We are a university research group that works on driverless crop care. We need a small field robot that drives itself between rows of maize, for our own experiments and for a student contest.

1. One machine a year. No series is planned.
2. The rows stand 750 mm apart. The robot may be 420 mm wide and 500 mm high at most, and must pass over clods 25 mm high.
3. It drives at 1 m/s or more on level soil. It leaves a row, turns on a headland 1 m deep and enters the next row.
4. It finds the plants on both sides by itself. We want to compare at least three kinds of sensing on each side in the same run. On the headland, where there are no plants, it must still know its heading.
5. It carries 2 kg of instruments on top. With these and its battery it weighs no more than 15 kg, so that one person can lift it.
6. It runs 45 minutes on a charge, from a 12 V supply, at an average draw of 60 W. It can be charged without being opened, and the battery can be changed in the field.
7. It carries our computer: a mini-ITX board, 170 x 170 mm and 15 W, with a 2.5 inch disc. Both must come off as one unit, without tools.
8. A person who walks behind can stop it by hand, at a height of 300 mm or more. After a stop nothing moves until a separate control is used.
9. It works in dew, light rain, dust and wet soil.
10. Our sponsor's panel, 140 mm wide and 150 mm high, faces forward.
11. Cost matters to a middling degree. We want standard parts where they serve, and we repair the robot ourselves.

**Design reasoning**

**Turning in a metre of headland**

The turn sizes the drive. I start from a budget of 10 kg, but the groups add up to more: wheels 2.4, box 1.6, gearmotors 1.4, battery 2.2, deck and riser 1.2, computer case 1.2, and 1.5 for uprights, sensors and boards. That is about 11.5 kg, or 13.5 kg with the instruments. So I size everything for 132 N, 33 N on each wheel.

Steered front wheels would scrub less. But say the tyres stand as far out as 420 mm allows, with plant sensors 27 mm outside them. To swing straight into the next row, at a radius of 375 mm, the inner wheel must turn 47 degrees. A 190 x 65 mm tyre then sweeps to 59 mm from the centre line. That leaves 118 mm between the front wheels, where two motors need 166 mm. Undriven front wheels would give up their share of the grip. So I take four fixed, driven wheels and steer by running the two sides at different speeds. The farthest corner, on the roof of an outer sonar, lies 296 mm from the middle, so a turn on the spot needs a circle of about 0.59 m.

The price is torque. With a track of 250 mm and a wheelbase of 240 mm, each tyre's grip of 0.6 x 33 = 19.8 N is shared between scrub and thrust. The thrust share is 19.8 x 120/173 = 13.7 N. Rolling resistance adds 3.3 N, and 17 N at a radius of 95 mm is 1.6 N m. If the robot rocks onto two diagonal wheels, each needs 3.2 N m.

A 12 V, 25 W gearmotor at 70:1 gives 1.6 N m rated at 2.8 A, and 3.9 N m at the 6.5 A where I set the bridge's limit. It turns at 120 rpm without load, which is 1.19 m/s. Straight driving takes only 0.31 N m per wheel and costs about 4 % of that speed.

**Keeping the wheel's load off the gearhead**

The tyre's middle lies 40 mm outside the box. On the gearhead's own shaft, a sideways slide would put 33 x 0.040 + 20 x 0.095 = 3.2 N m of bending into its bearings. I give each wheel a stub axle in two sealed 6901 bearings instead, in a flanged housing that reaches into the dished rim. With two wheels bearing, the outer bearing sees about 410 N, against a static rating of some 1.4 kN.

An acetal Oldham disc joins gearhead and axle. It slides on a pin one way and on the axle's tongue the other way, so it passes torque and no side load. At 3.9 N m its slot carries about 13 MPa. A 4 mm cross pin drives the hub, with 325 N on each shear plane, or 26 MPa.

Housing and motor go in as one module, the motor through a 46 mm hole in the box's side. A motor comes out sideways, once the wheel and hub are off and its leads are unplugged. At the front, the blade and its insulator must come off before the wheel.

**A narrow box under a wide deck**

Two 83 mm motors back to back set the box's width: 170 mm outside, with 4 mm between their tails. The battery lies along the box between the axles, low and in the middle. The box is 5052 sheet, a 1.5 mm hull riveted to 2 mm sides. For one machine, laser cutting and folding need no tools of their own.

The computer can't go down there. Its case is 204 mm wide, and there are only 185 mm between the tyres. So the deck goes over the wheels, with its underside at 200 mm, 10 mm above the treads. A box folded that high would also do it. I prefer a 46 mm pine riser, because the box stays shallow enough to work in and the wood takes clips and screws anywhere. The deck is 18 mm plywood, routed and varnished.

The battery comes out through a hatch in the deck, and the computer case is the hatch's lid. Two elastic cords hold the case down. They roll off the ends of its lid by hand, and two plugs unscrew. The battery's strap has tall nuts that reach up to the battery's top, where a socket spanner gets at them through the hatch. The case is printed in PA12, since its bosses, rain hoods and fan guides would be many pieces in sheet. A filtered fan cools it.

**Three ways to see a row**

One sonar looks ahead from the cross bar, and one near each end looks 45 degrees outward. The bar's top leg keeps the rain off the middle one, but the outer two reach 24 mm past it. So each of these has a roof of 1.5 mm sheet, screwed to that leg, which stands out about 6 mm over its face. An infrared ranger looks sideways from each edge of the deck. The third kind is a coated aluminium blade on each side, wired to an oscillator whose frequency falls when a leaf comes near. A compass gives the heading on the headland. It stands on top of the controller box, some 340 mm above the motors' axes. Its board is bare, so a printed cap goes over it, and the same two brass screws hold both. The sponsor's panel is screwed to the front of that box.

The blades stick out, and somebody will lean the robot on one. With its whole 132 N pushing sideways at the top end, 174 mm above the upper bolt, the blade sees 23 N m over 220 mm³, or 104 MPa. 6061-T6 yields near 270 MPa. At the deck's edge the bolts have only half the deck's thickness as their lever against the same push: 132 x 199/9 = 2.9 kN in two M5 bolts. These pull on steel cross dowels 28 mm inside the edge, and not on wood threads.

**Power, stopping and leads**

Driving straight takes about 4 x 0.8 A x 12 V = 38 W. The computer, disc and fan take about 20 W, and the sensors a few more. A sealed 12 V, 7 Ah lead battery holds 84 Wh. At 5 A I count on 60 % of that, which is 50 minutes. A capped socket in the rear wall takes the charger.

The stop button stands on a pillar behind the case. It drops a relay, which brakes the motors through a resistor and leaves the logic on. Only the separate start button pulls the relay in again. Motor leads stay in the box. One 26-way ribbon joins the drive board to the controller, and passes the deck as a finished lead through a slot that a gland plate closes.

**Order of work**

The right side is riveted on first, so that the drive board can be screwed to it through the open left side. Then come the left side, the wheel modules, uprights, switch and fuses, battery tray, riser and deck. The battery goes in through the hatch. Stop pillar, wheels, blades, cross bar and controller box follow, and the computer case comes last.

**Check against the brief**

- One a year: met. No piece that we make needs a mould of its own.
- Width and height: met, 369 mm over the blades and 445 mm over the compass's cap.
- Clods: met on firm soil, with 31 mm under the uprights' feet, which hang 4 mm below the box. Only 6 mm are in hand for tyres that sink in, so wet soil is to be tested.
- Speed: met by calculation at 12 V, about 1.1 m/s loaded. Near the end of a charge, at 10.5 V, it is 1.19 x (10.5 - 0.5)/12 = 0.99 m/s, which just misses. A faster gearing that still leaves the torque for turning has to be worked out, and then tested.
- Headland: met for room, with a circle of 0.59 m. Turning on soft or wet soil is to be tested.
- Sensing: met in number, three kinds on each side and a compass. How well they see young maize, and how true the compass stays while the motors run, is to be tested.
- Mass: to be weighed, as the 13.5 kg with the instruments is an estimate. The front button, instrument plate and scrapers still to come must fit into the other 1.5 kg. My own budget of 10 kg for the bare robot is missed.
- Payload: missed. The weight is allowed for, but the deck has little free room left and no fixings for the instruments. A slotted plate must go over the case, on legs that come off by hand. But 2 kg up there bring the robot nearer to tipping. By a rough sum over its pieces, its own mass centres 145 mm up and 18 mm ahead of the middle. It then tips forward at 102/145 = 0.70 g, which the tyres' grip of 0.6 g can't reach. With the instruments centred at 420 mm, the height is (11.5 x 145 + 2 x 420)/13.5 = 186 mm, and 102/186 is 0.55 g: a stop that uses all the grip can tip it onto its front. A lower place for them, or a gentler brake, has to be worked out first. Plate and instruments have 132 mm of height, from the cords on the lid at 368 mm to the limit. They stand close behind the compass, so its heading is to be checked with them on.
- Running time: to be tested, as 50 minutes leaves little in hand. Charging closed and changing the battery are met; the strap's nuts need a spanner.
- Computer off without tools: met, with two cords and two plugs to undo by hand.
- Stop: met, the button's top is at 345 mm, and a restart needs the start button.
- Rain and dust: to be tested. Seams are sealed, lids have gaskets, the compass has its cap and each outer sonar its roof.
- Panel: met, 140 x 150 mm and facing forward.
- Cost: not costed. The parts are to be priced before release.
- Own repairs: not shown for the drive board, whose screws face the riveted left side. A way to reach them from above has to be worked out.

Some weak spots remain. A turn on the spot takes the motors' full rating, so long spells of turning will heat them. If the parts still to come bring the robot to 15 kg, or 147 N, the turn takes 1.8 N m, and 3.6 N m on two wheels. That is above the rating and close under the limit of 3.9 N m, so either a limit on the time spent turning or a stronger gearmotor has to be worked out, and turning is to be tested at full weight. With only two wheels bearing, a motor draws 5 to 6 A, which its 3 A resettable fuse stands for seconds only. Wet soil can pack into the 10 mm under the deck and the 7.5 mm between tyre and box. Each wheel needs a scraper for its tread and inner flank, set too close to the tyre for a finger to be drawn in, and to be tried in wet soil. What carries them is to be worked out, above all behind the rear wheels, where the box ends 55 mm short of the treads. The stop button is lower than the case, so it can't be seen from the front. A second one, wired in series, must go on the front, clear of the panel and the compass. Its place is to be worked out, as the blades' leads and the cords cross the free deck beside the case, and so is a sealed way into the box for its lead. The plywood around the blades' dowels needs a pull test. A blade is also much weaker fore and aft: at the upper bolt's hole it has only 65 mm³ that way, so about 100 N at its tip bends it for good. It needs a thicker section, or a mount that gives way, before release.

**Not yet ready for mud, instruments and bystanders**

The model that follows doesn't yet have the front button, the instrument plate or the scrapers. All of them hold up the release, and without the button the robot doesn't drive even on trial.

design.py (build123d, millimetres) builds the pieces and their assembly, and ends with product, the parts list, where each made piece names the folder of its shop programs. Part 1 of 4:

FILE: design.py
"""Field crop row robot: four driven wheels, steered by skidding. The sign end is the front (-y), so its left is +x."""
import math

from build123d import *


CLEAR = {2: 2.2, 3: 3.4, 3.5: 4, 4: 4.5, 5: 5.5}  # clearance holes
CLINCH = {4: (5.4, 7.9), 5: (6.4, 8.7)}  # self-clinching nuts: shank, body
CLINCH_H = 2
STANDOFF_D = {3: 4.2, 4: 7.1}  # press-in standoffs
ISO10642_HEAD = 2.24  # times the thread
PILOT, PLASTIC_PILOT = {2.9: 2, 3.5: 2.4}, {2.9: 2.3, 3.5: 2.8}  # for screws that cut their own thread
PCB_T, PCB_HOLE = 1.6, 3.2
PLUG_DEPTH = 6  # of a lead in an angled header
THIN = 1.5  # sheet of covers, and its inside bend radius
LEAD_IN = 0.5
EDGE_BREAK = 0.3  # on the cut edges of box sides, uprights and cross bar; it is not drawn
WALL = 2  # of the printed boxes
SEAL_T, SEAL_W, SEAL_GAP, SEAL_GROOVE_W = 2, 3, 1.4, 3.6  # the covers' foam gaskets, and the room that they are squeezed into

# Axes
WHEEL_D, TYRE_W, TRACK = 190, 65, 250
WHEELBASE = 240
AXLE_Z = WHEEL_D / 2

# Lower box
BOX_W, FLOOR_Z, BOX_TOP, BOX_SLOPE = 170, 35, 154, 25
BOX_L = 320
HULL_T, HULL_FLANGE, RELIEF = 1.5, 18, 2
SIDE_T, SIDE_R, SIDE_FLANGE = 2, 4, 32
HULL_W, SIDE_FLANGE_L = BOX_W - 2 * SIDE_T, BOX_L - 2 * HULL_T - 1
FLOOR_TOP = FLOOR_Z + HULL_T
TAB_ROOT, SIDE_SHOULDER = HULL_W / 2 - 2 * HULL_T - RELIEF / 2, BOX_TOP - SIDE_R - SIDE_T - RELIEF  # where the bend reliefs end
BEAD = 3  # of sealant
EDGE_STRIP_L, EDGE_STRIP_WALL, EDGE_STRIP_GRIP = 220, 1.2, 3  # on the flange over the drive board
FLOOR_FLANGE_L, WALL_TABS = 244, ((64, 84), (106, 144))  # a gearhead passes between the tabs
RIVET_D, RIVET_HOLE, RIVET_INSET = 4, 4.1, 11
RIVETS = [(y, FLOOR_Z + RIVET_INSET) for y in range(-108, 109, 54)] + [(s * (BOX_L / 2 - RIVET_INSET), z) for s in (-1, 1) for z in (70, 136)]
PANEL_Z, BREATHER_X, SWITCH_X, FUSE_X, CHARGE_FUSE_X, JACK_X = 134, -50, -15, 14, 36, 56  # rear wall
PANEL_THREAD, JACK_THREAD = 12, 8
BOX_DRAIN_AT, BREATHER_L = 11, 8  # up the rear slope, so that its head stays above the floor's underside

# Wheel drive; heights run outward from the box's side
GEARHEAD_D, GEARHEAD_L, CAN_D, CAN_L, ENCODER_D, ENCODER_L = 45, 26, 38, 50, 33, 7
MOTOR_PCD, MOTOR_PILOT_D, MOTOR_PILOT_L, SHAFT_D, SHAFT_L = 38, 26, 2, 8, 14  # face of a 45 mm gearhead
MOTOR_L = GEARHEAD_L + CAN_L + ENCODER_L
MOTOR_PLUG_R = 21
MOTOR_SCREWS = [(MOTOR_PCD / 2 * math.cos(math.radians(a)), MOTOR_PCD / 2 * math.sin(math.radians(a))) for a in range(45, 360, 90)]
COUPLING_D, COUPLING_BORE, COUPLING_AT, COUPLING_L, COUPLING_PLAY, COUPLING_ROOM = 25, 8.6, 3, 11.5, 0.1, 16.5  # Oldham disc; it takes up 0.3 of offset
COUPLING_PIN_D, COUPLING_PIN_L, COUPLING_PIN_AT, COUPLING_SLOT_W = 3, 24, 7, 6
TONGUE_H, HEAD_D, HEAD_AT, HEAD_T, HEAD_HOLE, COLLAR_D = 4, 22, 15, 2, 9, 15.5
BEARING_BORE, BEARING_D, BEARING_W, INNER_RING_D = 12, 24, 6, 15.8  # 6901-2RS
INNER_BEARING_AT, SPACER_L, SHOULDER_D = 20, 6, 21
SPACER_BORE, SPACER_RIB_D, SPACER_RIB_W = 12.2, 20.4, 2
OUTER_BEARING_AT = INNER_BEARING_AT + BEARING_W + SPACER_L
SHOULDER_AT = OUTER_BEARING_AT + BEARING_W
CIRCLIP_T, CIRCLIP_GROOVE_D, CIRCLIP_GROOVE_W = 1.2, 25.2, 1.3  # DIN 472 for a 24 bore
FELT_T, FELT_SQUEEZE, FELT_ROOM, LIP_D, LIP_T = 3, 0.4, 3.5, 16.5, 1.5  # squeezed on each diameter
HOUSING_D, HOUSING_FLANGE_D, HOUSING_FLANGE_T, HOUSING_PCD, HOUSING_ROOT_R = 30, 68, 4, 58, 1
HOUSING_L = SHOULDER_AT + FELT_ROOM + LIP_T
HUB_NOSE_L, HUB_D, HUB_T, HUB_PILOT_D, HUB_PILOT_L, HUB_PCD = 6.5, 52, 8, 20, 9, 40
HUB_L = HUB_NOSE_L + HUB_T + HUB_PILOT_L
WEB_AT, NUT_SEAT_AT = SHOULDER_AT + HUB_NOSE_L + HUB_T, SHOULDER_AT + HUB_L
PIN_D, PIN_L, PIN_AT, PIN_SLOT_W, PIN_SLOT_DEPTH = 4, 18, NUT_SEAT_AT - 5, 4.1, 7.5
JOURNAL_END, AXLE_END, AXLE_THREAD, THREAD_RELIEF_D, THREAD_RELIEF_W = NUT_SEAT_AT - 1, NUT_SEAT_AT + 13.5, 8, 6.2, 2.5
END_WASHER_T = 3  # bridges the hub's slot
SLIP = 0.04  # on the diameter

# Wheel
WHEEL_AT = (TRACK - BOX_W) / 2
RIM_D, RIM_W, RIM_WALL, RIM_FLANGE_D, WEB_T = 100, 44, 3, 112, 6
VALVE_D, VALVE_R, VALVE_TIP, VALVE_WINDOW = 7.7, 39, 31, 14  # Schrader
TYRE_WALL, TREAD_RIBS, TREAD_GROOVE_W, TREAD_DEPTH = 6, 72, 3, 2.2

# Battery
BATTERY_W, BATTERY_L, BATTERY_H, TERMINAL_H = 65, 151, 94, 6
TERMINAL_X, TERMINAL_Y = 22, 60
HOLDER_T, TRAY_LIP, TRAY_W, STRAP_W, STRAP_SPAN, STRAP_STUD_X = 2, 15, 60, 30, 96, 42
PAD_T, PAD_SQUEEZE, BATTERY_PLAY, STRAP_NUT_L = 6, 2, 1.4, 100  # the nuts reach up to the battery's top, under the hatch
BATTERY_Z = FLOOR_TOP + HOLDER_T + PAD_T - PAD_SQUEEZE
STRAP_INSIDE, STRAP_H = BATTERY_W + BATTERY_PLAY, BATTERY_H + PAD_T - PAD_SQUEEZE

# Drive board, on the right wall; its x runs along the box
DRIVE_L, DRIVE_W, DRIVE_Z, DRIVE_STANDOFF = 150, 80, 98, 8
DRIVE_HOLES = [(x, y) for x in (-70, 0, 70) for y in (-35, 35)]
BRIDGE_X, BRIDGE_Y, BRIDGE_PITCH = 46, -8, 19  # two bridges share a heat block
BRIDGES = {"front right": -BRIDGE_X - BRIDGE_PITCH / 2, "front left": BRIDGE_PITCH / 2 - BRIDGE_X, "rear left": BRIDGE_X - BRIDGE_PITCH / 2, "rear right": BRIDGE_X + BRIDGE_PITCH / 2}
DRIVE_PLUGS = {"battery": (21, 19), "buttons": (32, 35), "computer": (54, 34), "ribbon": (-42, 33.5),
               **{f"{name} motor": (x + 4, 19) for name, x in BRIDGES.items()}, **{f"{name} encoder": (x, -33) for name, x in BRIDGES.items()}}
HEAT_BLOCK_L, HEAT_BLOCK_W, HEAT_BLOCK_T = 30, 20, 4
THERMAL_PAD_T = 2.5  # the board squeezes it to 2

# Riser and deck
RISER_W, RISER_H, BOARD_T = 150, 46, 18
RISER_SCREW_Z, RISER_SCREW_L = (10, 24), 45
RISER_END_L, RISER_PILOT_DEPTH = RISER_W - 2 * BOARD_T, RISER_SCREW_L - BOARD_T + 1
DECK_W, DECK_L, DECK_T, DECK_R, DECK_NOSE_W, DECK_NOSE_L = 305, 318, 18, 6, 204, 28  # its front corners are cut off
DECK_Z = BOX_TOP + RISER_H
DECK_TOP = DECK_Z + DECK_T
DECK_SCREW_X, DECK_SCREW_YS = 67, (-125, 0, 125)
DECK_SCREWS = [(s * DECK_SCREW_X, y) for s in (-1, 1) for y in DECK_SCREW_YS]
GASKET_LINE, GASKET_W, GASKET_T, GROOVE_W, GROOVE_DEPTH = (120, 292, 6), 4, 3, 5, 2  # centre line and section
BUSH_D, BUSH_BORE, REAR_BUSH = 16, 5, (-45, 125)
GLAND_THREAD, GLAND_PITCH, GLAND_BORE, GLAND_L, GLAND_H = 16, 1.5, 7, 8, 22  # for the ribbon
PLUG_SLOT, PLUG_SLOT_L, PLUG_SLOT_W = (30, -132), 42, 18  # the ribbon's 38 x 6 plug passes it
GLAND_PLATE_L, GLAND_PLATE_W, GLAND_PLATE_T, GLAND_PLATE_R, GLAND_X, GLAND_PILOT_DEPTH = 61, 29, 6, 3, (PLUG_SLOT_L - PLUG_SLOT_W) / 2, 12
GLAND_LINE, GLAND_SCREWS = (PLUG_SLOT_L + 4, PLUG_SLOT_W + 4, 10), [(x, y) for x in (-26, 26) for y in (-10, 10)]
DECK_POCKET_W, DECK_POCKET_L, DECK_POCKET_DEPTH, DECK_POCKET_R = 108, 224, 9, 6  # in the underside
HATCH_W, HATCH_L, HATCH_Y, HATCH_R, HATCH_LAND, HATCH_GROOVE_DEPTH = 100, 166, -12, 6, 5, 1  # the battery's way out; the case is its lid
HATCH_LINE = (HATCH_W + 2 * HATCH_LAND, HATCH_L + 2 * HATCH_LAND, HATCH_R + HATCH_LAND)
CLIP_W, CLIP_AT = 8, 2.5  # cable clip, and its cable's height

# Stop and start buttons, on a pillar that leans back from the case
STOP_Y, STOP_W, STOP_R, STOP_H, STOP_LEAN, STOP_TOP_T, STOP_LID_T = 136, 44, 6, 96, 6, 3, 4
STOP_HOLE, STOP_KEY_W, STOP_KEY_TO = 22.3, 3.2, 24.1  # panel hole and key notch of IEC 60947-5-1, size 22
STOP_SEAL_D, STOP_LID_SCREWS = 37, [(x, y) for x in (-16.5, 16.5) for y in (-16.5, 16.5)]  # a driver passes the mushroom
STOP_FOOT_W, STOP_FOOT_T, STOP_MOUTH, STOP_LINE, STOP_PILOT_DEPTH = 66, 4, 33, (38, 38, 6), 14
STOP_SCREWS = [(x, y) for x in (-27.5, 27.5) for y in (-11, 11)]
STOP_LEAD_Y, STOP_LEAD_HOLE, START_Z, BUTTON_L = 130, 16, 28, 20
BUTTON_LEAD_ZS, BUTTON_CLIP_YS = (188, 178), (68, 84)  # the stop and the start lead, along the right rail

# Uprights: 20 x 20 profile, slot 6
PROFILE, SLOT_W, SLOT_LIP, SLOT_ROOM, SLOT_WEB, CORE, CORE_HOLE, PROFILE_R = 20, 6, 1.8, 11, 1.1, 8, 4.2, 1.5
UPRIGHT_X, UPRIGHT_Z, UPRIGHT_TOP, UPRIGHT_BOLT_ZS, UPRIGHT_CBORE = 47, 31, 420, (72, 130), 7.5
UPRIGHT_FACE = -BOX_L / 2 - PROFILE

# Cross bar and sonars
BAR_L, BAR_LEG, BAR_T, BAR_Z, BAR_SCREW_Z, SONAR_Z = 360, 25, 2, 183, 190, 194
BAR_SPACER_L = 25  # keeps the bar 27 off the treads, so that what passes under the deck falls free and no finger is drawn in
BAR_FACE = UPRIGHT_FACE - BAR_SPACER_L
SONAR_L, SONAR_W, SONAR_CAN_D, SONAR_CAN_L, SONAR_CAN_X, SONAR_HOLES = 43, 20, 16, 12, 11.5, ((-18.5, -7.5), (18.5, 7.5))  # SRF08
TEE_NUT_D, TEE_NUT_L, TEE_NUTS = 5.5, 8, [(s * UPRIGHT_X, BAR_SCREW_Z - BOX_TOP) for s in (-1, 1)]  # behind the riser's front
SPACER_H = 3
SONAR_SOCKET, SONAR_SOCKET_H, SONAR_SOCKET_HOLE = (-16.5, 2), 7, 14.5  # JST XH, on the back
BRACKET_X, BRACKET_ANGLE, BRACKET_FOOT, BRACKET_ARM, BRACKET_H, BRACKET_T = 162, 45, 18, 53, 22, 2
BRACKET_SONAR_AT, BRACKET_SCREWS = 28, ((11.5, -5), (11.5, 5))
ROOF_CORNERS, ROOF_SCREWS = ((18, 0), (-56, 0), (-56, -30), (-32, -54), (-17.5, -54), (18, -18.5)), ((-50, -14), (10, -14))  # over the outer sonars, from BRACKET_X and the bar's rear face
LEAD_HOLE, SIDE_LEAD_X = 8, 129

# Controller box, sign and compass
COVER_W, COVER_H, COVER_Z, PILLAR_L = 172, 150, 346, 25  # COVER_Z is its middle
COVER_DEPTH = PILLAR_L + WALL
BACK_W, BACK_H = COVER_W - 2 * WALL - 1, COVER_H - 2 * WALL - 1
BACK_LINE = (BACK_W - SEAL_W, BACK_H - SEAL_W, 1.6)
SIGN_W, SIGN_T = 140, 2
SIGN_SCREWS, COVER_SCREWS = [(s * 41, 63) for s in (-1, 1)], [(s * 76, -60) for s in (-1, 1)]
SLOT_SCREWS = [(s * UPRIGHT_X, y) for s in (-1, 1) for y in (-62, 50)]
GROMMET_D, GROMMET_AT, BACK_GROMMETS, GROMMET_PITCH = 16, 12, ((-22, -59), (22, -59)), 4.4
LEAD_D, COMPASS_LEAD_D = 3, 2.4
RIBBON_T, RIBBON_PITCH, RIBBON_NOTCH_W, RIBBON_PLUG_AT = 1, 1.27, 35, 12  # 26 ways, 33 wide
CONTROL_L, CONTROL_W, CONTROL_Y, CONTROL_STANDOFF = 130, 70, 6, 6
CONTROL_HOLES = [(x, y) for x in (-60, 60) for y in (-30, 30)] + [(0, -17)]
CONTROL_PLUGS = {"right oscillator": -47, "right ranger": -35, "right sonar": -21.5, "serial": -8, "middle sonar": 7, "left sonar": 21.5, "left ranger": 35, "left oscillator": 47}
COMPASS_W, COMPASS_L, COMPASS_POST_X, COMPASS_POST_H, COMPASS_STUD_L = 30, 32, 12, 15, 6
COMPASS_CAP_ROOM, COMPASS_CAP_PLAY, COMPASS_CAP_GAP = 3.5, 1.5, 2  # over the board, round it, and under the cap's edge

# Sensing blades, their oscillators, and the infrared rangers
BLADE_X, BLADE_Y, BLADE_W, BLADE_T, BLADE_Z, BLADE_L, BLADE_TERMINAL_Z = 177, -124, 15, 6, 80, 328, 299
INSULATOR_L, WING_H, WING_T, WING_R, BLADE_SCREW_PITCH, BLADE_HOLE = 70, 64, 16, 6.5, 50, 4.2
INSULATOR_BOLT_YS, INSULATOR_BOLT_L, INSULATOR_CBORE, INSULATOR_CBORE_DEPTH, INSULATOR_HOLE_DEPTH = (16, 54), 60, 11, 7, 36
DOWEL_D, DOWEL_L, DOWEL_AT = 10, 12, 28  # cross dowels, let into the deck from below
INSULATOR_W = BLADE_X + BLADE_W / 2 - DECK_W / 2
EDGE_Z = DECK_Z + DECK_T / 2
OSC_X, OSC_Y, OSC_COVER_W, OSC_COVER_L, OSC_COVER_H, OSC_FOOT_W, OSC_FOOT_T = 135, 82, 37, 54, 15, 10, 4
OSC_W, OSC_L, OSC_HOLE_Y, OSC_PLUGS = 26, 46, 18.5, {"lead": 5.5, "blade": -6}
OSC_COVER_X, OSC_FOOT_HOLE_Y, OSC_PLUG_Z = -3, OSC_COVER_L / 2 + 6, SPACER_H + PCB_T + 3  # the cover leaves room for the plugs
OSC_LINE = (OSC_COVER_W - WALL, OSC_COVER_L - WALL, 2)
RANGER_Y, RANGER_PITCH, RANGER_EAR_T, HOOD_L, HOOD_H, HOOD_ROOF = -20, 37, 1.5, 50, 22, 22  # GP2D12

# Computer case and its cords
CASE_W, CASE_H, CASE_BELLY_R, CASE_TOP_R, CASE_END_R = 204, 147, 22, 8, 7
CASE_L, CASE_Y, LID_H, LID_SCREW_AT, LID_PLAY = 204, -15, 19, 92, 0.5
LIP_W, LIP_H, LID_SEAL_W = 1.5, 4, WALL + LID_PLAY  # the lip stands inside the gasket
FOOT_D, FOOT_H, FOOT_POCKET, FEET = 20, 4, 3, [(x, y) for x in (-70, 70) for y in (-75, 75)]
CASE_Z = DECK_TOP + FOOT_H - FOOT_POCKET
TUB_H, LID_CBORE, LID_CBORE_DEPTH = CASE_H - LID_H, 8, 4
INSERT_D, INSERT_L, BOSS_D = 4, 6, 9
RIB_YS, RIB_TOP, DRAIN_D, DRAINS = (-85, -44, 0, 44, 88), 10, 4, [(x, y) for x in (-74, 74) for y in (-22, 22)]  # the drains lie outside the hatch's gasket
COMPUTER_W, COMPUTER_Y, COMPUTER_Z, COMPUTER_HOLES = 170, 8, 40, ((-78.7, 74.8), (78.8, 52), (-78.7, -80.1), (78.8, -80.1))  # mini-ITX
PORT_W, PORT_H, PORT_Z, PORT_FROM_HOLE, PORT_MARGIN = 158.75, 44.45, 60, 7.5, 3  # ATX I/O aperture; mini-ITX sets its edge from the board's rear corner hole
PORT_X = COMPUTER_HOLES[0][0] + PORT_FROM_HOLE + PORT_W / 2
PORT_COVER_W, PORT_COVER_H, PORT_LINE, PORT_SCREWS = 170, 70, (164, 49, 3), [(x, y) for x in (-50, 50) for y in (-31, 31)]
DISC_X, DISC_HOLES = 36, [(x, y) for x in (-30.85, 30.85) for y in (-38.3, 38.3)]  # 2.5 inch drive
DISC_SCREW_L, DISC_SCREW_REACH, DISC_HOLE_DEPTH = 16, 3, 3.8  # a screw enters a 2.5 inch drive by 3 at most
DISC_Z = DISC_SCREW_L - DISC_SCREW_REACH
CONVERTER_X, CONVERTER_Z, CONVERTER_HOLES = -42, 12, [(x, y) for x in (-18, 18) for y in (-46, 46)]
FAN_W, FAN_T, FAN_PITCH, FAN_Z, FAN_DUCT, FAN_PLAY, FAN_GUIDE = 60, 10, 50, 89, 7, 0.3, 15  # in the front wall, behind the controller box
FILTER_W, FILTER_H, FILTER_T, INLET_DEPTH = 64, 62, 5, 19
VENT_W, VENT_L, VENT_PITCH, VENT_Z, OUTLET_Z, OUTLET_H, OUTLET_DEPTH = 3, 44, 5, 14.5, 8, 13, 7
SOCKET_X, SOCKET_Z, SOCKET_THREAD, SOCKET_BARREL, PLUG_AT, PLUG_L = 55, 108, 16, 12, 7, 33  # GX16
CORD_D, CORD_LEAN, FERRULE_D, FERRULE_L = 4, 42, 7, 7
POST_X, POST_YS, POST_D, POST_H, POST_TIP = 110, (-112, 18), 11, 23, 2
POST_HOLE, POST_HOLE_Z, POST_HOLE_MOUTH, POST_PILOT_DEPTH, POST_SCREW_HEAD = 4.5, 17.5, 5.5, 12.5, 7


def half_section(*points):
    """(radius, height) points, to be revolved about Z."""
    with BuildSketch(Plane.XZ) as section:
        Polygon(*points, align=None)
    return section.sketch


def strip(plane, corners, t, r):
    """Section of bent sheet: the corners follow one skin, the metal lies to their left, r is the inside radius."""
    skin = [Vector(*c) for c in corners]
    ways = [(b - a).normalized() for a, b in zip(skin, skin[1:])]
    left = [Vector(-w.Y, w.X) for w in ways]
    other = [p + (m + n) * (t / (1 + m.dot(n))) for p, m, n in zip(skin, [left[0], *left], [*left, left[-1]])]
    with BuildSketch(plane) as section:
        Polygon(*skin, *other[::-1], align=None)
        for p, q, a, b in zip(skin[1:], other[1:], ways, ways[1:]):
            for corner, radius in zip((p, q) if a.cross(b).Z > 0 else (q, p), (r + t, r)):
                fillet(section.vertices().sort_by_distance(corner)[0], radius)
    return section.sketch


def circles(plane, d, points):
    with BuildSketch(plane) as pattern:
        with Locations(*points):
            Circle(d / 2)
    return pattern.sketch


def band(line, width):
    """A strip of that width along a rounded rectangle (x, y, corner radius)."""
    x, y, r = line
    with BuildSketch() as strip_round:
        RectangleRounded(x + width, y + width, r + width / 2)
        RectangleRounded(x - width, y - width, r - width / 2, mode=Mode.SUBTRACT)
    return strip_round.sketch


def make_gasket(line, width=SEAL_W, thickness=SEAL_T):
    with BuildPart() as gasket:
        extrude(band(line, width), thickness)
    return gasket.part


def square_pattern(pcd):
    return [(pcd / 2, 0), (0, pcd / 2), (-pcd / 2, 0), (0, -pcd / 2)]


def make_ring(outside, bore, length):
    with BuildPart() as ring:
        Cylinder(outside / 2, length, align=UP)
        Hole(bore / 2)
    return ring.part


UP, DOWN = (Align.CENTER, Align.CENTER, Align.MIN), (Align.CENTER, Align.CENTER, Align.MAX)


# ---------------------------------------------------------------- lower box

def hull_section(thickness):
    high, end = BOX_TOP - FLOOR_Z, BOX_L / 2
    return strip(Plane.YZ, [(-end, high), (-end, BOX_SLOPE), (BOX_SLOPE - end, 0), (end - BOX_SLOPE, 0), (end, BOX_SLOPE), (end, high)], thickness, HULL_T)


BOX_DRAIN = Pos(0, BOX_L / 2 - BOX_SLOPE + BOX_DRAIN_AT, BOX_DRAIN_AT) * Rot(-135, 0, 0)  # on the hull; Z points out


def make_box_hull():
    """Front wall, floor and rear wall in one sheet, with rivet flanges. The origin is under the middle of the floor.
    The lower tabs' reliefs run on through the walls' bends, so that the punch for these passes between the tabs."""
    end, side, root = BOX_L / 2, HULL_W / 2, TAB_ROOT
    with BuildPart() as hull:
        extrude(hull_section(HULL_T), side - 0.2, dir=(1, 0, 0))
        with Locations((root, -end, BOX_SLOPE), (root, end, BOX_SLOPE)):
            Box(HULL_FLANGE, 4 * RELIEF, 4 * RELIEF, rotation=(45, 0, 0), align=(Align.MIN, Align.CENTER, Align.CENTER), mode=Mode.SUBTRACT)
        with Locations((root, 0, 0)):
            Box(HULL_FLANGE, FLOOR_FLANGE_L + 2 * RELIEF, HULL_FLANGE, align=(Align.MIN, Align.CENTER, Align.CENTER), mode=Mode.SUBTRACT)
        extrude(strip(Plane.XZ, [(root, 0), (side, 0), (side, HULL_FLANGE)], HULL_T, HULL_T), FLOOR_FLANGE_L / 2, both=True)
        for low, top in WALL_TABS:
            with Locations((root, 0, (low + top) / 2 - FLOOR_Z)):
                Box(HULL_FLANGE, BOX_L + 2, top - low + 2 * RELIEF, align=(Align.MIN, Align.CENTER, Align.CENTER), mode=Mode.SUBTRACT)
            for corners in ([(root, -end), (side, -end), (side, HULL_FLANGE - end)], [(side, end - HULL_FLANGE), (side, end), (root, end)]):
                extrude(strip(Plane.XY.offset(low - FLOOR_Z), corners, HULL_T, HULL_T), top - low, dir=(0, 0, 1))
        extrude(circles(Plane.YZ.offset(side - HULL_T), RIVET_HOLE, [(y, z - FLOOR_Z) for y, z in RIVETS]), HULL_T, mode=Mode.SUBTRACT)
        mirror(about=Plane.YZ)
        extrude(circles(Plane.XZ.offset(end), CLINCH[4][0], [(s * UPRIGHT_X, z - FLOOR_Z) for s in (-1, 1) for z in UPRIGHT_BOLT_ZS]), -HULL_T, mode=Mode.SUBTRACT)
        for x, thread in ((BREATHER_X, PANEL_THREAD), (SWITCH_X, PANEL_THREAD), (FUSE_X, PANEL_THREAD), (CHARGE_FUSE_X, PANEL_THREAD), (JACK_X, JACK_THREAD)):
            extrude(circles(Plane.XZ.offset(-end), thread + 0.3, [(x, PANEL_Z - FLOOR_Z)]), HULL_T, mode=Mode.SUBTRACT)
        extrude(circles(Plane(BOX_DRAIN), PANEL_THREAD + 0.3, [(0, 0)]), -HULL_T, mode=Mode.SUBTRACT)
        extrude(circles(Plane.XY, 4, [(s * STRAP_STUD_X, 0) for s in (-1, 1)]), HULL_T, mode=Mode.SUBTRACT)
    return hull.part


def box_side_outline():
    """Up to the shoulders, where the flange's bend begins."""
    end, low, shoulder = BOX_L / 2, FLOOR_Z - AXLE_Z, SIDE_SHOULDER - AXLE_Z
    with BuildSketch() as outline:
        Polygon((-end, shoulder), (-end, low + BOX_SLOPE), (BOX_SLOPE - end, low), (end - BOX_SLOPE, low), (end, low + BOX_SLOPE), (end, shoulder), align=None)
        fillet(vertices().filter_by(lambda v: v.Y < 0), 2 * HULL_T)
    return outline.sketch


def make_box_side(standoffs=()):
    """Carries two wheel drives. X runs along the box, Y up from the axles, and the outer face is Z = 0."""
    shoulder, top = SIDE_SHOULDER - AXLE_Z, BOX_TOP - AXLE_Z
    axles = [(s * WHEELBASE / 2, 0) for s in (-1, 1)]
    with BuildPart() as side:
        with BuildSketch():
            add(box_side_outline())
            with Locations(*axles):
                Circle(GEARHEAD_D / 2 + LEAD_IN, mode=Mode.SUBTRACT)
                with Locations(*square_pattern(HOUSING_PCD)):
                    Circle(CLINCH[4][0] / 2, mode=Mode.SUBTRACT)
            with Locations(*[(y, z - AXLE_Z) for y, z in RIVETS]):
                Circle(RIVET_HOLE / 2, mode=Mode.SUBTRACT)
        extrude(amount=-SIDE_T)
        extrude(strip(Plane.YZ, [(top, -SIDE_FLANGE), (top, 0), (shoulder, 0)], SIDE_T, SIDE_R), SIDE_FLANGE_L / 2, both=True)
        extrude(circles(Plane.XZ.offset(-top), CLINCH[5][0], [(y, DECK_SCREW_X - BOX_W / 2) for y in DECK_SCREW_YS]), SIDE_T, mode=Mode.SUBTRACT)
        if standoffs:
            extrude(circles(Plane.XY, STANDOFF_D[3], standoffs), -SIDE_T, mode=Mode.SUBTRACT)
    return side.part


def make_left_box_side():
    return make_box_side()


def make_right_box_side():
    return make_box_side([(-x, y + DRIVE_Z - AXLE_Z) for x, y in DRIVE_HOLES])


def make_seam_sealant():
    """A bead along the inside of a side's seam, pressed through the bend reliefs and struck off flush outside."""
    with BuildPart() as bead:
        extrude(Pos(TAB_ROOT - 1, 0, FLOOR_Z) * hull_section(HULL_T + BEAD), HULL_W / 2 - TAB_ROOT + 1, dir=(1, 0, 0))
        split(bisect_by=Plane.XY.offset(SIDE_SHOULDER), keep=Keep.BOTTOM)
        add(at(FLOOR_Z) * make_box_hull(), mode=Mode.SUBTRACT)
    return bead.part


def make_riser_sealant():
    """A closed bead: along each rail's foot, round the ends of the sides' flanges, where it fills the corner notches, and under each end board, inside the wall."""
    side, wall, rail = BOX_W / 2, BOX_L / 2 - HULL_T, RISER_W / 2
    with BuildPart() as bead:
        corner = strip(Plane.XZ.offset(-BOX_L / 2), [(side, SIDE_SHOULDER), (side, BOX_TOP), (side - SIDE_FLANGE, BOX_TOP)], SIDE_T + BEAD, SIDE_R - BEAD)
        extrude(corner, HULL_T + BEAD, dir=(0, -1, 0))
        with BuildSketch(Plane.YZ):
            Polygon((wall, BOX_TOP), (wall - 2 * BEAD, BOX_TOP), (wall, BOX_TOP - 2 * BEAD), align=None)
        extrude(amount=side - SIDE_FLANGE)
        with BuildSketch(Plane.XZ):
            Polygon((rail, BOX_TOP), (rail + BEAD, BOX_TOP), (rail, BOX_TOP + BEAD), align=None)
        extrude(amount=-BOX_L / 2)
        add([at(FLOOR_Z) * make_box_hull(), outward(1, side, 0, AXLE_Z) * make_box_side()], mode=Mode.SUBTRACT)
        mirror(about=Plane.XZ)
        mirror(about=Plane.YZ)
    return bead.part


def make_edge_strip():  # the flange's upper edge lies along Y, its metal toward -X
    with BuildPart() as edging:
        with BuildSketch(Plane.XZ), Locations((-EDGE_STRIP_GRIP, -SIDE_T / 2)):
            Rectangle(EDGE_STRIP_GRIP + EDGE_STRIP_WALL, SIDE_T + 2 * EDGE_STRIP_WALL, align=(Align.MIN, Align.CENTER))
            fillet(vertices().group_by(Axis.X)[-1], EDGE_STRIP_WALL)
            Rectangle(EDGE_STRIP_GRIP, SIDE_T, align=(Align.MIN, Align.CENTER), mode=Mode.SUBTRACT)
        extrude(amount=EDGE_STRIP_L / 2, both=True)
    return edging.part


def make_breather():  # the wall's outer face is Z = 0
    """The bore opens to the sides, under a cap. The membrane or labyrinth in it is not drawn"""
    with BuildPart() as breather:
        revolve(half_section((3, -BREATHER_L), (PANEL_THREAD / 2, -BREATHER_L), (PANEL_THREAD / 2, 0), (8, 0), (8, 5), (7, 6), (0, 6), (0, 4), (3, 4)), Axis.Z)
        with Locations((0, 0, 3)):
            Box(4, 20, 2, mode=Mode.SUBTRACT)
    return breather.part


def make_battery_tray():
    end = (BATTERY_L + BATTERY_PLAY) / 2 + HOLDER_T
    with BuildPart() as tray:
        extrude(strip(Plane.YZ, [(-end, TRAY_LIP), (-end, 0), (end, 0), (end, TRAY_LIP)], HOLDER_T, HOLDER_T), TRAY_W / 2, both=True)
        with BuildSketch():
            RectangleRounded(STRAP_SPAN, STRAP_W, 3)
            with GridLocations(2 * STRAP_STUD_X, 0, 2, 1):
                Circle(CLEAR[4] / 2, mode=Mode.SUBTRACT)
        extrude(amount=HOLDER_T)
    return tray.part


def make_battery_pad():
    with BuildPart() as pad:
        with BuildSketch():
            RectangleRounded(TRAY_W - 2, BATTERY_L - 5, 3)
        extrude(amount=PAD_T)
    return pad.part


def make_battery_strap():
    leg, high = STRAP_INSIDE / 2, STRAP_H
    with BuildPart() as strap:
        extrude(strip(Plane.XZ, [(-STRAP_SPAN / 2, 0), (-leg, 0), (-leg, high), (leg, high), (leg, 0), (STRAP_SPAN / 2, 0)], HOLDER_T, HOLDER_T), STRAP_W / 2, both=True)
        extrude(circles(Plane.XY, CLEAR[5], [(s * STRAP_STUD_X, 0) for s in (-1, 1)]), HOLDER_T, mode=Mode.SUBTRACT)
    return strap.part


def make_battery():
    with BuildPart() as battery:
        Box(BATTERY_W, BATTERY_L, BATTERY_H, align=UP)
        fillet(battery.edges(), 2)
        with Locations(*[(s * TERMINAL_X, TERMINAL_Y, BATTERY_H) for s in (-1, 1)]):
            Box(6.3, 0.8, TERMINAL_H, align=UP)  # 6.3 blade terminals
    return battery.part


def make_bare_board(length, width, holes, d=PCB_HOLE):
    with BuildPart() as board:
        with BuildSketch():
            Rectangle(length, width)
            with Locations(*holes):
                Circle(d / 2, mode=Mode.SUBTRACT)
        extrude(amount=PCB_T)
    return board.part


def make_drive_board():
    return make_bare_board(DRIVE_L, DRIVE_W, DRIVE_HOLES)


def make_heat_block(thickness=HEAT_BLOCK_T):  # leads two bridges' heat into the box's side
    with BuildPart() as block:
        Box(HEAT_BLOCK_L, HEAT_BLOCK_W, thickness, align=UP)
    return block.part


def make_main_switch():  # the panel's inner face is Z = 0
    """The toggle is drawn in one with its body"""
    with BuildPart() as switch:
        Box(28, 16, 20, align=DOWN)
        with Locations((-8, 0, -20), (8, 0, -20)):
            Box(0.8, 6.3, 8, align=DOWN)
        Cylinder(PANEL_THREAD / 2, 10, align=UP)
        with Locations(Pos(0, 0, 9) * Rot(-12, 0, 0)):
            Cone(1.8, 2.6, 16, align=UP)
    return switch.part


def make_fuse_holder():  # the panel's outer face is Z = 0
    with BuildPart() as holder:
        revolve(half_section((0, -40), (5, -40), (5, -12), (PANEL_THREAD / 2, -12), (PANEL_THREAD / 2, 0), (8, 0), (8, 3), (6.5, 3), (6, 12), (0, 12)), Axis.Z)
        with Locations((0, 0, -40)):
            Box(4.8, 0.8, 7, align=DOWN)
        with Locations((0, 4.6, -24)):
            Box(4.8, 1.6, 8)
    return holder.part


def make_push_button():  # the panel's outer face is Z = 0
    """The cap is drawn in one with its body"""
    with BuildPart() as button:
        revolve(half_section((0, 5 - BUTTON_L), (5, 5 - BUTTON_L), (5, -10), (PANEL_THREAD / 2, -10), (PANEL_THREAD / 2, 0), (8.5, 0), (8.5, 2), (7, 4), (5, 4), (4.5, 6), (0, 6)), Axis.Z)
        with Locations((-2.5, 0, -BUTTON_L), (2.5, 0, -BUTTON_L)):
            Box(0.5, 2.8, 5, align=UP)
    return button.part


def make_charge_socket():
    with BuildPart() as socket:
        revolve(half_section((0, -13), (3.25, -13), (3.25, -8), (JACK_THREAD / 2, -8), (JACK_THREAD / 2, 0), (5, 0), (5, 2), (2.85, 2), (2.85, -7), (1, -7), (1, 1), (0, 1)), Axis.Z)
    return socket.part


def make_charge_cap():  # the panel's outer face is Z = 0
    """Its plug sticks in the socket's mouth, and its skirt, stretched over the flange, bears on the wall. It is pulled off by its tab."""
    with BuildPart() as cap:
        revolve(half_section((0, 4), (6.5, 4), (6.5, 0), (4.65, 0), (4.65, 2), (2.85, 2), (2.85, -2), (1.2, -2), (1.2, 2), (0, 2)), Axis.Z)
        with BuildSketch(Plane.XY.offset(4)), Locations((0, -7)):
            SlotOverall(14, 7, rotation=90)
        extrude(amount=-1.5)
    return cap.part


# ---------------------------------------------------------------- wheel drive

def make_gearmotor():
    """Gearhead, motor and encoder behind the mounting face, Z = 0; the plug points along +X."""
    can, encoder, pilot = -GEARHEAD_L - CAN_L, -MOTOR_L, (MOTOR_PILOT_D - SLIP) / 2
    with BuildPart() as motor:
        revolve(half_section((0, encoder), (ENCODER_D / 2, encoder), (ENCODER_D / 2, can), (CAN_D / 2, can), (CAN_D / 2, -GEARHEAD_L), (GEARHEAD_D / 2, -GEARHEAD_L), (GEARHEAD_D / 2, 0),
                             (pilot, 0), (pilot, MOTOR_PILOT_L - 0.3), (pilot - 0.3, MOTOR_PILOT_L), (SHAFT_D / 2 + 0.03, MOTOR_PILOT_L), (SHAFT_D / 2 + 0.03, -12.2), (0, -12.2)), Axis.Z)
        with Locations((MOTOR_PLUG_R, 0, can - ENCODER_L / 2)):
            Box(10, 16, 6, align=(Align.MAX, Align.CENTER, Align.CENTER))
        extrude(circles(Plane.XY, 3, MOTOR_SCREWS), -7, mode=Mode.SUBTRACT)
    return motor.part


def make_gearmotor_shaft():
    with BuildPart() as shaft:
        with Locations((0, 0, SHAFT_L)):
            Cylinder(SHAFT_D / 2, SHAFT_L + 12, align=DOWN)
        chamfer(shaft.edges().sort_by(Axis.Z)[-1], LEAD_IN)
        extrude(circles(Plane.XZ, COUPLING_PIN_D, [(0, COUPLING_PIN_AT)]), SHAFT_D, both=True, mode=Mode.SUBTRACT)
    return shaft.part


def make_coupling_disc():
    """Slides along Y on the pin through the gearhead's shaft, and along X on the axle's tongue: it passes torque, and no side load."""
    flank, floor = COUPLING_SLOT_W / 2, COUPLING_L - TONGUE_H
    half = [(flank, floor), (flank, COUPLING_L - LEAD_IN), (flank + LEAD_IN, COUPLING_L)]
    with BuildPart() as disc:
        add(make_ring(COUPLING_D, COUPLING_BORE, COUPLING_L))
        with BuildSketch(Plane.YZ):
            Polygon(*half, *[(-y, z) for y, z in half[::-1]], align=None)
        extrude(amount=COUPLING_D, both=True, mode=Mode.SUBTRACT)
        extrude(circles(Plane.XZ, COUPLING_PIN_D + COUPLING_PLAY, [(0, COUPLING_PIN_AT - COUPLING_AT)]), COUPLING_D, both=True, mode=Mode.SUBTRACT)
    return disc.part


def make_bearing_housing():
    """The gearhead is screwed to its flange, with the pilot in the coupling's room."""
    bore, room, groove = BEARING_D / 2, MOTOR_PILOT_D / 2, INNER_BEARING_AT - CIRCLIP_GROOVE_W
    with BuildPart() as housing:
        revolve(half_section((room + LEAD_IN, 0), (HOUSING_FLANGE_D / 2, 0), (HOUSING_FLANGE_D / 2, HOUSING_FLANGE_T), (HOUSING_D / 2, HOUSING_FLANGE_T), (HOUSING_D / 2, HOUSING_L),
                             (LIP_D / 2, HOUSING_L), (LIP_D / 2, HOUSING_L - LIP_T), (SHOULDER_D / 2, HOUSING_L - LIP_T), (SHOULDER_D / 2, SHOULDER_AT), (bore, SHOULDER_AT),
                             (bore, INNER_BEARING_AT), (CIRCLIP_GROOVE_D / 2, INNER_BEARING_AT), (CIRCLIP_GROOVE_D / 2, groove), (bore, groove),
                             (bore, COUPLING_ROOM + LEAD_IN), (bore + LEAD_IN, COUPLING_ROOM), (room, COUPLING_ROOM), (room, LEAD_IN)), Axis.Z)
        root, tip = housing.edges().filter_by(lambda e: e.geom_type == GeomType.CIRCLE and abs(e.radius - HOUSING_D / 2) < 0.01).sort_by(Axis.Z)
        fillet(root, HOUSING_ROOT_R)
        chamfer(housing.edges().filter_by(GeomType.CIRCLE).group_by(Axis.Z)[-1].sort_by(SortBy.RADIUS)[-1], 1)
        for d, points in ((CLEAR[4], square_pattern(HOUSING_PCD)), (CLEAR[3], MOTOR_SCREWS)):
            extrude(circles(Plane.XY, d, points), HOUSING_FLANGE_T, mode=Mode.SUBTRACT)
    return housing.part


def make_inner_spacer():
    """Its rib holds it within 0.3 of the axis, in the outer spacer, until the axle comes."""
    bore, half, rib = SPACER_BORE / 2, SPACER_L / 2, SPACER_RIB_W / 2
    end = [(bore, half - LEAD_IN), (bore + LEAD_IN, half), (COLLAR_D / 2, half), (COLLAR_D / 2, rib), (SPACER_RIB_D / 2, rib)]
    with BuildPart() as spacer:
        revolve(half_section(*[(r, half + z) for r, z in end], *[(r, half - z) for r, z in end[::-1]]), Axis.Z)
    return spacer.part


def make_outer_spacer():
    return make_ring(BEARING_D - 0.2, SHOULDER_D, SPACER_L)


def make_felt_ring():
    return make_ring(SHOULDER_D + FELT_SQUEEZE, COLLAR_D - FELT_SQUEEZE, FELT_T)


def make_bearing_outer_ring():
    with BuildPart() as ring:
        add(make_ring(BEARING_D, INNER_RING_D + 0.6, BEARING_W))
        chamfer(ring.edges().filter_by(GeomType.CIRCLE).group_by(SortBy.RADIUS)[-1], 0.3)
    return ring.part


def make_circlip():
    with BuildPart() as clip:
        with BuildSketch():
            Circle(CIRCLIP_GROOVE_D / 2)
            with Locations((0, 0.5)):
                Circle(10.4, mode=Mode.SUBTRACT)
            with Locations((-4, 9.9), (4, 9.9)):
                Circle(1.8)
                Circle(0.9, mode=Mode.SUBTRACT)
            Rectangle(4, CIRCLIP_GROOVE_D, align=(Align.CENTER, Align.MIN), mode=Mode.SUBTRACT)
        extrude(amount=CIRCLIP_T)
    return clip.part


def make_stub_axle():
    """The tongue on its head lies in the coupling's slot. The end nut, at 5 N m, clamps hub and inner rings against its collar."""
    journal, thread, relief, tip, back = BEARING_BORE / 2, AXLE_THREAD / 2, THREAD_RELIEF_D / 2, HEAD_AT - TONGUE_H, HEAD_AT + HEAD_T
    with BuildPart() as axle:
        revolve(half_section((HEAD_HOLE / 2, tip), (HEAD_D / 2, tip), (HEAD_D / 2, back), (COLLAR_D / 2, back), (COLLAR_D / 2, INNER_BEARING_AT), (journal, INNER_BEARING_AT),
                             (journal, JOURNAL_END - LEAD_IN), (journal - LEAD_IN, JOURNAL_END), (relief, JOURNAL_END), (relief, JOURNAL_END + THREAD_RELIEF_W),
                             (thread, JOURNAL_END + THREAD_RELIEF_W), (thread, AXLE_END - 1), (thread - 1, AXLE_END), (0, AXLE_END),
                             (0, HEAD_AT + HEAD_HOLE / 2 / math.tan(math.radians(70))), (HEAD_HOLE / 2, HEAD_AT)), Axis.Z)
        with Locations((0, 0, HEAD_AT)), GridLocations(0, HEAD_D + COUPLING_SLOT_W - COUPLING_PLAY, 1, 2):
            Box(HEAD_D, HEAD_D, TONGUE_H, align=DOWN, mode=Mode.SUBTRACT)
        extrude(circles(Plane.XZ, PIN_D, [(0, PIN_AT)]), COLLAR_D, both=True, mode=Mode.SUBTRACT)
    return axle.part


def make_hub():
    """Its nose runs in the felt; the slot across its pilot takes the axle's pin."""
    bore, face = (BEARING_BORE + SLIP) / 2, HUB_NOSE_L + HUB_T
    with BuildPart() as hub:
        revolve(half_section((bore + 0.3, 0), (COLLAR_D / 2 - 0.3, 0), (COLLAR_D / 2, 0.3), (COLLAR_D / 2, HUB_NOSE_L), (HUB_D / 2, HUB_NOSE_L), (HUB_D / 2, face), (HUB_PILOT_D / 2, face),
                             (HUB_PILOT_D / 2, HUB_L - LEAD_IN), (HUB_PILOT_D / 2 - LEAD_IN, HUB_L), (bore, HUB_L), (bore, 0.3)), Axis.Z)
        extrude(circles(Plane.XY, 5, square_pattern(HUB_PCD)), face, mode=Mode.SUBTRACT)  # M5
        with Locations((0, 0, HUB_L)):
            Box(PIN_SLOT_W, HUB_D, PIN_SLOT_DEPTH, align=DOWN, mode=Mode.SUBTRACT)
    return hub.part


def make_rim():
    """Dished, so that the bearings lie under the tread. Z = 0 is the middle of the tyre; the angled valve looks outward through the web."""
    seat, half, web = RIM_D / 2, RIM_W / 2, WEB_AT - WHEEL_AT
    inside, edge, flange = seat - RIM_WALL, half + RIM_WALL, RIM_FLANGE_D / 2
    with BuildPart() as rim:
        revolve(half_section((HUB_PILOT_D / 2 + 0.1, web), (inside, web), (inside, -edge), (flange, -edge), (flange, -half), (seat, -half), (seat, half), (flange, half), (flange, edge),
                             (inside, edge), (inside, web + WEB_T), (HUB_PILOT_D / 2 + 0.1, web + WEB_T)), Axis.Z)
        with BuildSketch(Plane.XY.offset(web + WEB_T)):
            Circle(inside + 1)
            Circle(HUB_D / 2 + 2, mode=Mode.SUBTRACT)
            with BuildSketch(mode=Mode.INTERSECT):
                Circle(HUB_D / 2 + 2 + RIM_WALL)
                with PolarLocations(inside, 8, 22.5):
                    Rectangle(inside, RIM_WALL)
        extrude(amount=5)
        extrude(circles(Plane.XY.offset(web), CLEAR[5], square_pattern(HUB_PCD)), WEB_T, mode=Mode.SUBTRACT)
        extrude(circles(Plane.XY.offset(web), VALVE_WINDOW, [(VALVE_R, 0)]), WEB_T, mode=Mode.SUBTRACT)
        with BuildLine(Plane.XZ) as stem:
            FilletPolyline((inside + 1, 0), (VALVE_R, 0), (VALVE_R, VALVE_TIP), radius=6)
        with BuildSketch(Plane.XY.offset(VALVE_TIP)), Locations((VALVE_R, 0)):
            Circle(VALVE_D / 2)
        sweep(path=stem.line)
    return rim.part


def tyre_section(inset):
    """The tyre's outline, inset by so much, about the Z axis."""
    crown, bead, side, heel = WHEEL_D / 2 - inset, RIM_W / 2 - inset, TYRE_W / 2 - inset, RIM_FLANGE_D / 2
    with BuildSketch(Plane.XZ) as section:
        with BuildLine():
            tread = TangentArc((crown, 0), (crown - 4.5, side * 0.58), tangent=(0, 1))
            shoulder = TangentArc(tread @ 1, (70 - inset / 4, side), tangent=tread % 1)
            wall = TangentArc(shoulder @ 1, (heel, bead), tangent=shoulder % 1)
            Polyline(wall @ 1, (RIM_D / 2, bead), (RIM_D / 2, 0))
            mirror(about=Plane.XZ)
        make_face()
    return section.sketch


def make_tyre():
    with BuildPart() as tyre:
        revolve(tyre_section(0) - tyre_section(TYRE_WALL), Axis.Z)
        with BuildSketch(Plane.XZ) as groove:
            crown = WHEEL_D / 2
            with Locations((crown, 0)):
                Rectangle(24, TYRE_W)
            with Locations((crown - TREAD_DEPTH - 42, 0)):
                Circle(42, mode=Mode.SUBTRACT)
        cutter = extrude(groove.sketch, TREAD_GROOVE_W / 2, both=True, mode=Mode.PRIVATE)
        with PolarLocations(0, TREAD_RIBS, 180 / TREAD_RIBS):
            add(cutter, mode=Mode.SUBTRACT)
    return tyre.part


# ---------------------------------------------------------------- riser and deck

def make_riser_rail():
    """The outer face is X = 0."""
    with BuildPart() as rail:
        Box(BOARD_T, BOX_L, RISER_H, align=(Align.MAX, Align.CENTER, Align.MIN))
        extrude(circles(Plane.XY, CLEAR[5], [(DECK_SCREW_X - RISER_W / 2, y) for y in DECK_SCREW_YS]), RISER_H, mode=Mode.SUBTRACT)
        with Locations(Plane.YZ), Locations(*[(s * (BOX_L - BOARD_T) / 2, z) for s in (-1, 1) for z in RISER_SCREW_Z]):
            CounterSinkHole(CLEAR[3.5] / 2, 3.5, BOARD_T, 90)
    return rail.part


def make_riser_end(tee_nuts=()):
    with BuildPart() as end:
        Box(RISER_END_L, BOARD_T, RISER_H, align=UP)
        for s in (-1, 1):
            extrude(circles(Plane.YZ.offset(s * RISER_END_L / 2), PILOT[3.5], [(0, z) for z in RISER_SCREW_Z]), -s * RISER_PILOT_DEPTH, mode=Mode.SUBTRACT)
        if tee_nuts:
            extrude(circles(Plane.XZ, TEE_NUT_D, tee_nuts), BOARD_T, both=True, mode=Mode.SUBTRACT)
    return end.part


def make_riser_front():
    return make_riser_end(TEE_NUTS)


def make_riser_back():
    return make_riser_end()


def make_deck_gasket():
    return make_gasket(GASKET_LINE, GASKET_W, GASKET_T)


def make_hatch_gasket():
    return make_gasket(HATCH_LINE, SEAL_W, GASKET_T)


POSTS = [(s * POST_X, y) for y in POST_YS for s in (-1, 1)]
DECK_FEET = [(x, y + CASE_Y) for x, y in FEET]
STOP_PILOTS = [(x, y + STOP_Y) for x, y in STOP_SCREWS]
DECK_PILOTS = [(s * (OSC_X + x), OSC_Y + e * y) for s in (-1, 1) for e in (-1, 1) for x, y in ((0, OSC_HOLE_Y), (OSC_COVER_X, OSC_FOOT_HOLE_Y))]
GLAND_PILOTS = [(x + PLUG_SLOT[0], y + PLUG_SLOT[1]) for x, y in GLAND_SCREWS]
DOWELS, DOWEL_DEPTH = [(s * (DECK_W / 2 - DOWEL_AT), BLADE_Y + y) for s in (1, -1) for y in INSULATOR_BOLT_YS], (DECK_T + DOWEL_L) / 2

EDGE_PILOTS = [(BLADE_Y + y, CLEAR[5], INSULATOR_HOLE_DEPTH) for y in INSULATOR_BOLT_YS] + [(RANGER_Y + e * RANGER_PITCH / 2, PILOT[2.9], 14) for e in (-1, 1)]  # place, diameter, depth


def deck_outline():
    half = [(DECK_NOSE_W / 2, -DECK_L / 2), (DECK_W / 2, DECK_NOSE_L - DECK_L / 2), (DECK_W / 2, DECK_L / 2)]
    with BuildSketch() as outline:
        Polygon(*half, *[(-x, y) for x, y in half[::-1]], align=None)
        fillet(vertices(), DECK_R)
    return outline.sketch


def make_deck():
    top = Plane.XY.offset(DECK_T)
    with BuildPart() as deck:
        extrude(deck_outline(), DECK_T)
        extrude(band(GASKET_LINE, GROOVE_W), GROOVE_DEPTH, mode=Mode.SUBTRACT)
        with BuildSketch():
            RectangleRounded(DECK_POCKET_W, DECK_POCKET_L, DECK_POCKET_R)
        extrude(amount=DECK_POCKET_DEPTH, mode=Mode.SUBTRACT)
        with BuildSketch(), Locations((0, HATCH_Y)):
            RectangleRounded(HATCH_W, HATCH_L, HATCH_R)
        with BuildSketch(), Locations(PLUG_SLOT):
            SlotOverall(PLUG_SLOT_L, PLUG_SLOT_W)
        extrude(amount=DECK_T, mode=Mode.SUBTRACT)
        extrude(Pos(0, HATCH_Y, DECK_T) * band(HATCH_LINE, GROOVE_W), -HATCH_GROOVE_DEPTH, mode=Mode.SUBTRACT)
        extrude(circles(top, FOOT_D + 1, DECK_FEET), -FOOT_POCKET, mode=Mode.SUBTRACT)
        extrude(circles(top, PILOT[3.5], STOP_PILOTS), -STOP_PILOT_DEPTH, mode=Mode.SUBTRACT)
        extrude(circles(top, PILOT[2.9], GLAND_PILOTS), -GLAND_PILOT_DEPTH, mode=Mode.SUBTRACT)
        for d, points in ((BUSH_D, [REAR_BUSH]), (STOP_LEAD_HOLE, [(0, STOP_LEAD_Y)]), (PILOT[2.9], DECK_PILOTS)):
            extrude(circles(top, d, points), -DECK_T, mode=Mode.SUBTRACT)
        extrude(circles(Plane.XY, DOWEL_D, DOWELS), DOWEL_DEPTH, mode=Mode.SUBTRACT)
        with Locations(*[Pos(x, y) * Rot(180, 0, 0) for x, y in POSTS]):
            CounterSinkHole(CLEAR[3.5] / 2, POST_SCREW_HEAD / 2, DECK_T, 90)
        with Locations(top), Locations(*DECK_SCREWS):
            CounterSinkHole(CLEAR[5] / 2, 5 * ISO10642_HEAD / 2, DECK_T, 90)
        for s in (-1, 1):
            for y, d, depth in EDGE_PILOTS:
                extrude(circles(Plane.YZ.offset(s * DECK_W / 2), d, [(y, DECK_T / 2)]), -s * depth, mode=Mode.SUBTRACT)
    return deck.part


def make_deck_bush():
    with BuildPart() as bush:
        revolve(half_section((BUSH_BORE / 2, -DECK_T), (BUSH_D / 2, -DECK_T), (BUSH_D / 2, 0), (BUSH_D / 2 + 3, 0), (BUSH_D / 2 + 2, 2), (BUSH_BORE / 2 + 1, 2), (BUSH_BORE / 2, 1)), Axis.Z)
    return bush.part


def make_ribbon_gland():
    """Its cap and seal are drawn in one with its body"""
    with BuildPart() as gland:
        revolve(half_section((0, -GLAND_L), (GLAND_THREAD / 2, -GLAND_L), (GLAND_THREAD / 2, 6), (10, 6), (10, GLAND_H - 5), (7, GLAND_H), (0, GLAND_H)), Axis.Z)
        with BuildSketch():
            RegularPolygon(10, 6, major_radius=False)
        extrude(amount=4)
        Hole(GLAND_BORE / 2)
    return gland.part


def make_gland_plate():
    """It goes onto the ribbon with the gland, before the plugs are pressed on, and closes the slot through which the finished lead is fitted."""
    with BuildPart() as plate:
        with BuildSketch():
            RectangleRounded(GLAND_PLATE_L, GLAND_PLATE_W, GLAND_PLATE_R)
            with Locations(*GLAND_SCREWS):
                Circle(CLEAR[3] / 2, mode=Mode.SUBTRACT)
            with Locations((GLAND_X, 0)):
                Circle(GLAND_THREAD / 2, mode=Mode.SUBTRACT)  # M16 x 1.5
        extrude(amount=GLAND_PLATE_T)
        extrude(band(GLAND_LINE, SEAL_GROOVE_W), SEAL_GAP, mode=Mode.SUBTRACT)
    return plate.part


def make_gland_gasket():
    return make_gasket(GLAND_LINE)


def make_cable_clip():  # the cable runs along Y
    with BuildPart() as clip:
        Box(CLIP_W, CLIP_W, 2 * CLIP_AT, align=UP)
        extrude(circles(Plane.XZ, 3, [(0, CLIP_AT)]), CLIP_W, both=True, mode=Mode.SUBTRACT)
        with Locations((0, 0, CLIP_AT)):
            Box(2, CLIP_W, CLIP_AT, align=UP, mode=Mode.SUBTRACT)
    return clip.part


STOP_WAY = Vector(0, math.tan(math.radians(STOP_LEAN)), 1)  # of the pillar, for each mm that it rises from its foot
STOP_TOP = Pos(0, 0, STOP_FOOT_T) * Pos(STOP_WAY * (STOP_H - STOP_FOOT_T))
START = Pos(0, STOP_W / 2, STOP_FOOT_T) * Pos(STOP_WAY * START_Z) * Rot(-90 - STOP_LEAN, 0, 0)


def make_stop_pillar():
    """Open at both ends; the stop button's nut passes the upper mouth."""
    top = Plane(STOP_TOP)
    with BuildPart() as pillar:
        with BuildSketch():
            RectangleRounded(STOP_FOOT_W, STOP_W, 4)
            RectangleRounded(STOP_MOUTH, STOP_MOUTH, 4, mode=Mode.SUBTRACT)
            with Locations(*STOP_SCREWS):
                Circle(CLEAR[3.5] / 2, mode=Mode.SUBTRACT)
        extrude(amount=STOP_FOOT_T)
        for inset, high, mode in ((0, STOP_H, Mode.ADD), (WALL, STOP_H - STOP_TOP_T, Mode.SUBTRACT)):
            with BuildSketch(Plane.XY.offset(STOP_FOOT_T)):
                RectangleRounded(STOP_W - 2 * inset, STOP_W - 2 * inset, STOP_R - inset)
            extrude(amount=(high - STOP_FOOT_T) * STOP_WAY.length, dir=STOP_WAY.normalized(), mode=mode)
        extrude(band(STOP_LINE, SEAL_GROOVE_W), SEAL_GAP, mode=Mode.SUBTRACT)
        extrude(circles(top, BOSS_D, STOP_LID_SCREWS), STOP_PILOT_DEPTH + WALL, dir=-STOP_WAY.normalized())
        extrude(circles(top, PLASTIC_PILOT[2.9], STOP_LID_SCREWS), -STOP_PILOT_DEPTH, mode=Mode.SUBTRACT)
        extrude(circles(top, STOP_MOUTH, [(0, 0)]), -STOP_TOP_T, mode=Mode.SUBTRACT)
        extrude(circles(Plane(START), PANEL_THREAD + 0.3, [(0, 0)]), WALL + 1, both=True, mode=Mode.SUBTRACT)
    return pillar.part


def make_stop_lid():
    """The button's nut is tightened while the lid is loose; the notch keeps the button from turning when it is reset."""
    with BuildPart() as lid:
        with BuildSketch():
            RectangleRounded(STOP_W, STOP_W, STOP_R)
            Circle(STOP_HOLE / 2, mode=Mode.SUBTRACT)
            Rectangle(STOP_KEY_W, STOP_KEY_TO - STOP_HOLE / 2, align=(Align.CENTER, Align.MIN), mode=Mode.SUBTRACT)
            with Locations(*STOP_LID_SCREWS):
                Circle(CLEAR[3] / 2, mode=Mode.SUBTRACT)
        extrude(amount=STOP_LID_T)
        add(make_ring(STOP_SEAL_D + SEAL_GROOVE_W, STOP_SEAL_D - SEAL_GROOVE_W, SEAL_GAP), mode=Mode.SUBTRACT)
    return lid.part


def make_stop_lid_gasket():
    return make_ring(STOP_SEAL_D + SEAL_W, STOP_SEAL_D - SEAL_W, SEAL_T)


def make_pillar_gasket():
    return make_gasket(STOP_LINE)


def make_stop_button():
    """The mushroom is drawn in one with its body"""
    with BuildPart() as button:
        revolve(half_section((0, -34), (10, -34), (10, -14), (11, -14), (11, 0), (14.5, 0), (14.5, 8), (9, 8), (9, 16), (20, 16), (20, 27), (0, 27)), Axis.Z)
        fillet(button.edges().filter_by(GeomType.CIRCLE).sort_by(Axis.Z)[-1], 7)
        with Locations((-5, 0, -34), (5, 0, -34)):
            Box(0.8, 4.8, 6, align=DOWN)
        Box(STOP_KEY_W - 0.4, 12.6, 3, align=(Align.CENTER, Align.MIN, Align.MAX))  # key
    return button.part


# ---------------------------------------------------------------- uprights, cross bar and sonars

def profile_section():
    face, under = PROFILE / 2, PROFILE / 2 - SLOT_LIP
    half = [(SLOT_W / 2, face), (SLOT_W / 2, under), (SLOT_ROOM / 2, under), (SLOT_ROOM / 2, SLOT_ROOM / 2 + SLOT_WEB), (CORE / 2 - SLOT_WEB, CORE / 2)]
    with BuildSketch() as section:
        RectangleRounded(PROFILE, PROFILE, PROFILE_R)
        Circle(CORE_HOLE / 2, mode=Mode.SUBTRACT)
        with PolarLocations(0, 4):
            Polygon(*half[::-1], *[(-x, y) for x, y in half], align=None, mode=Mode.SUBTRACT)
    return section.sketch
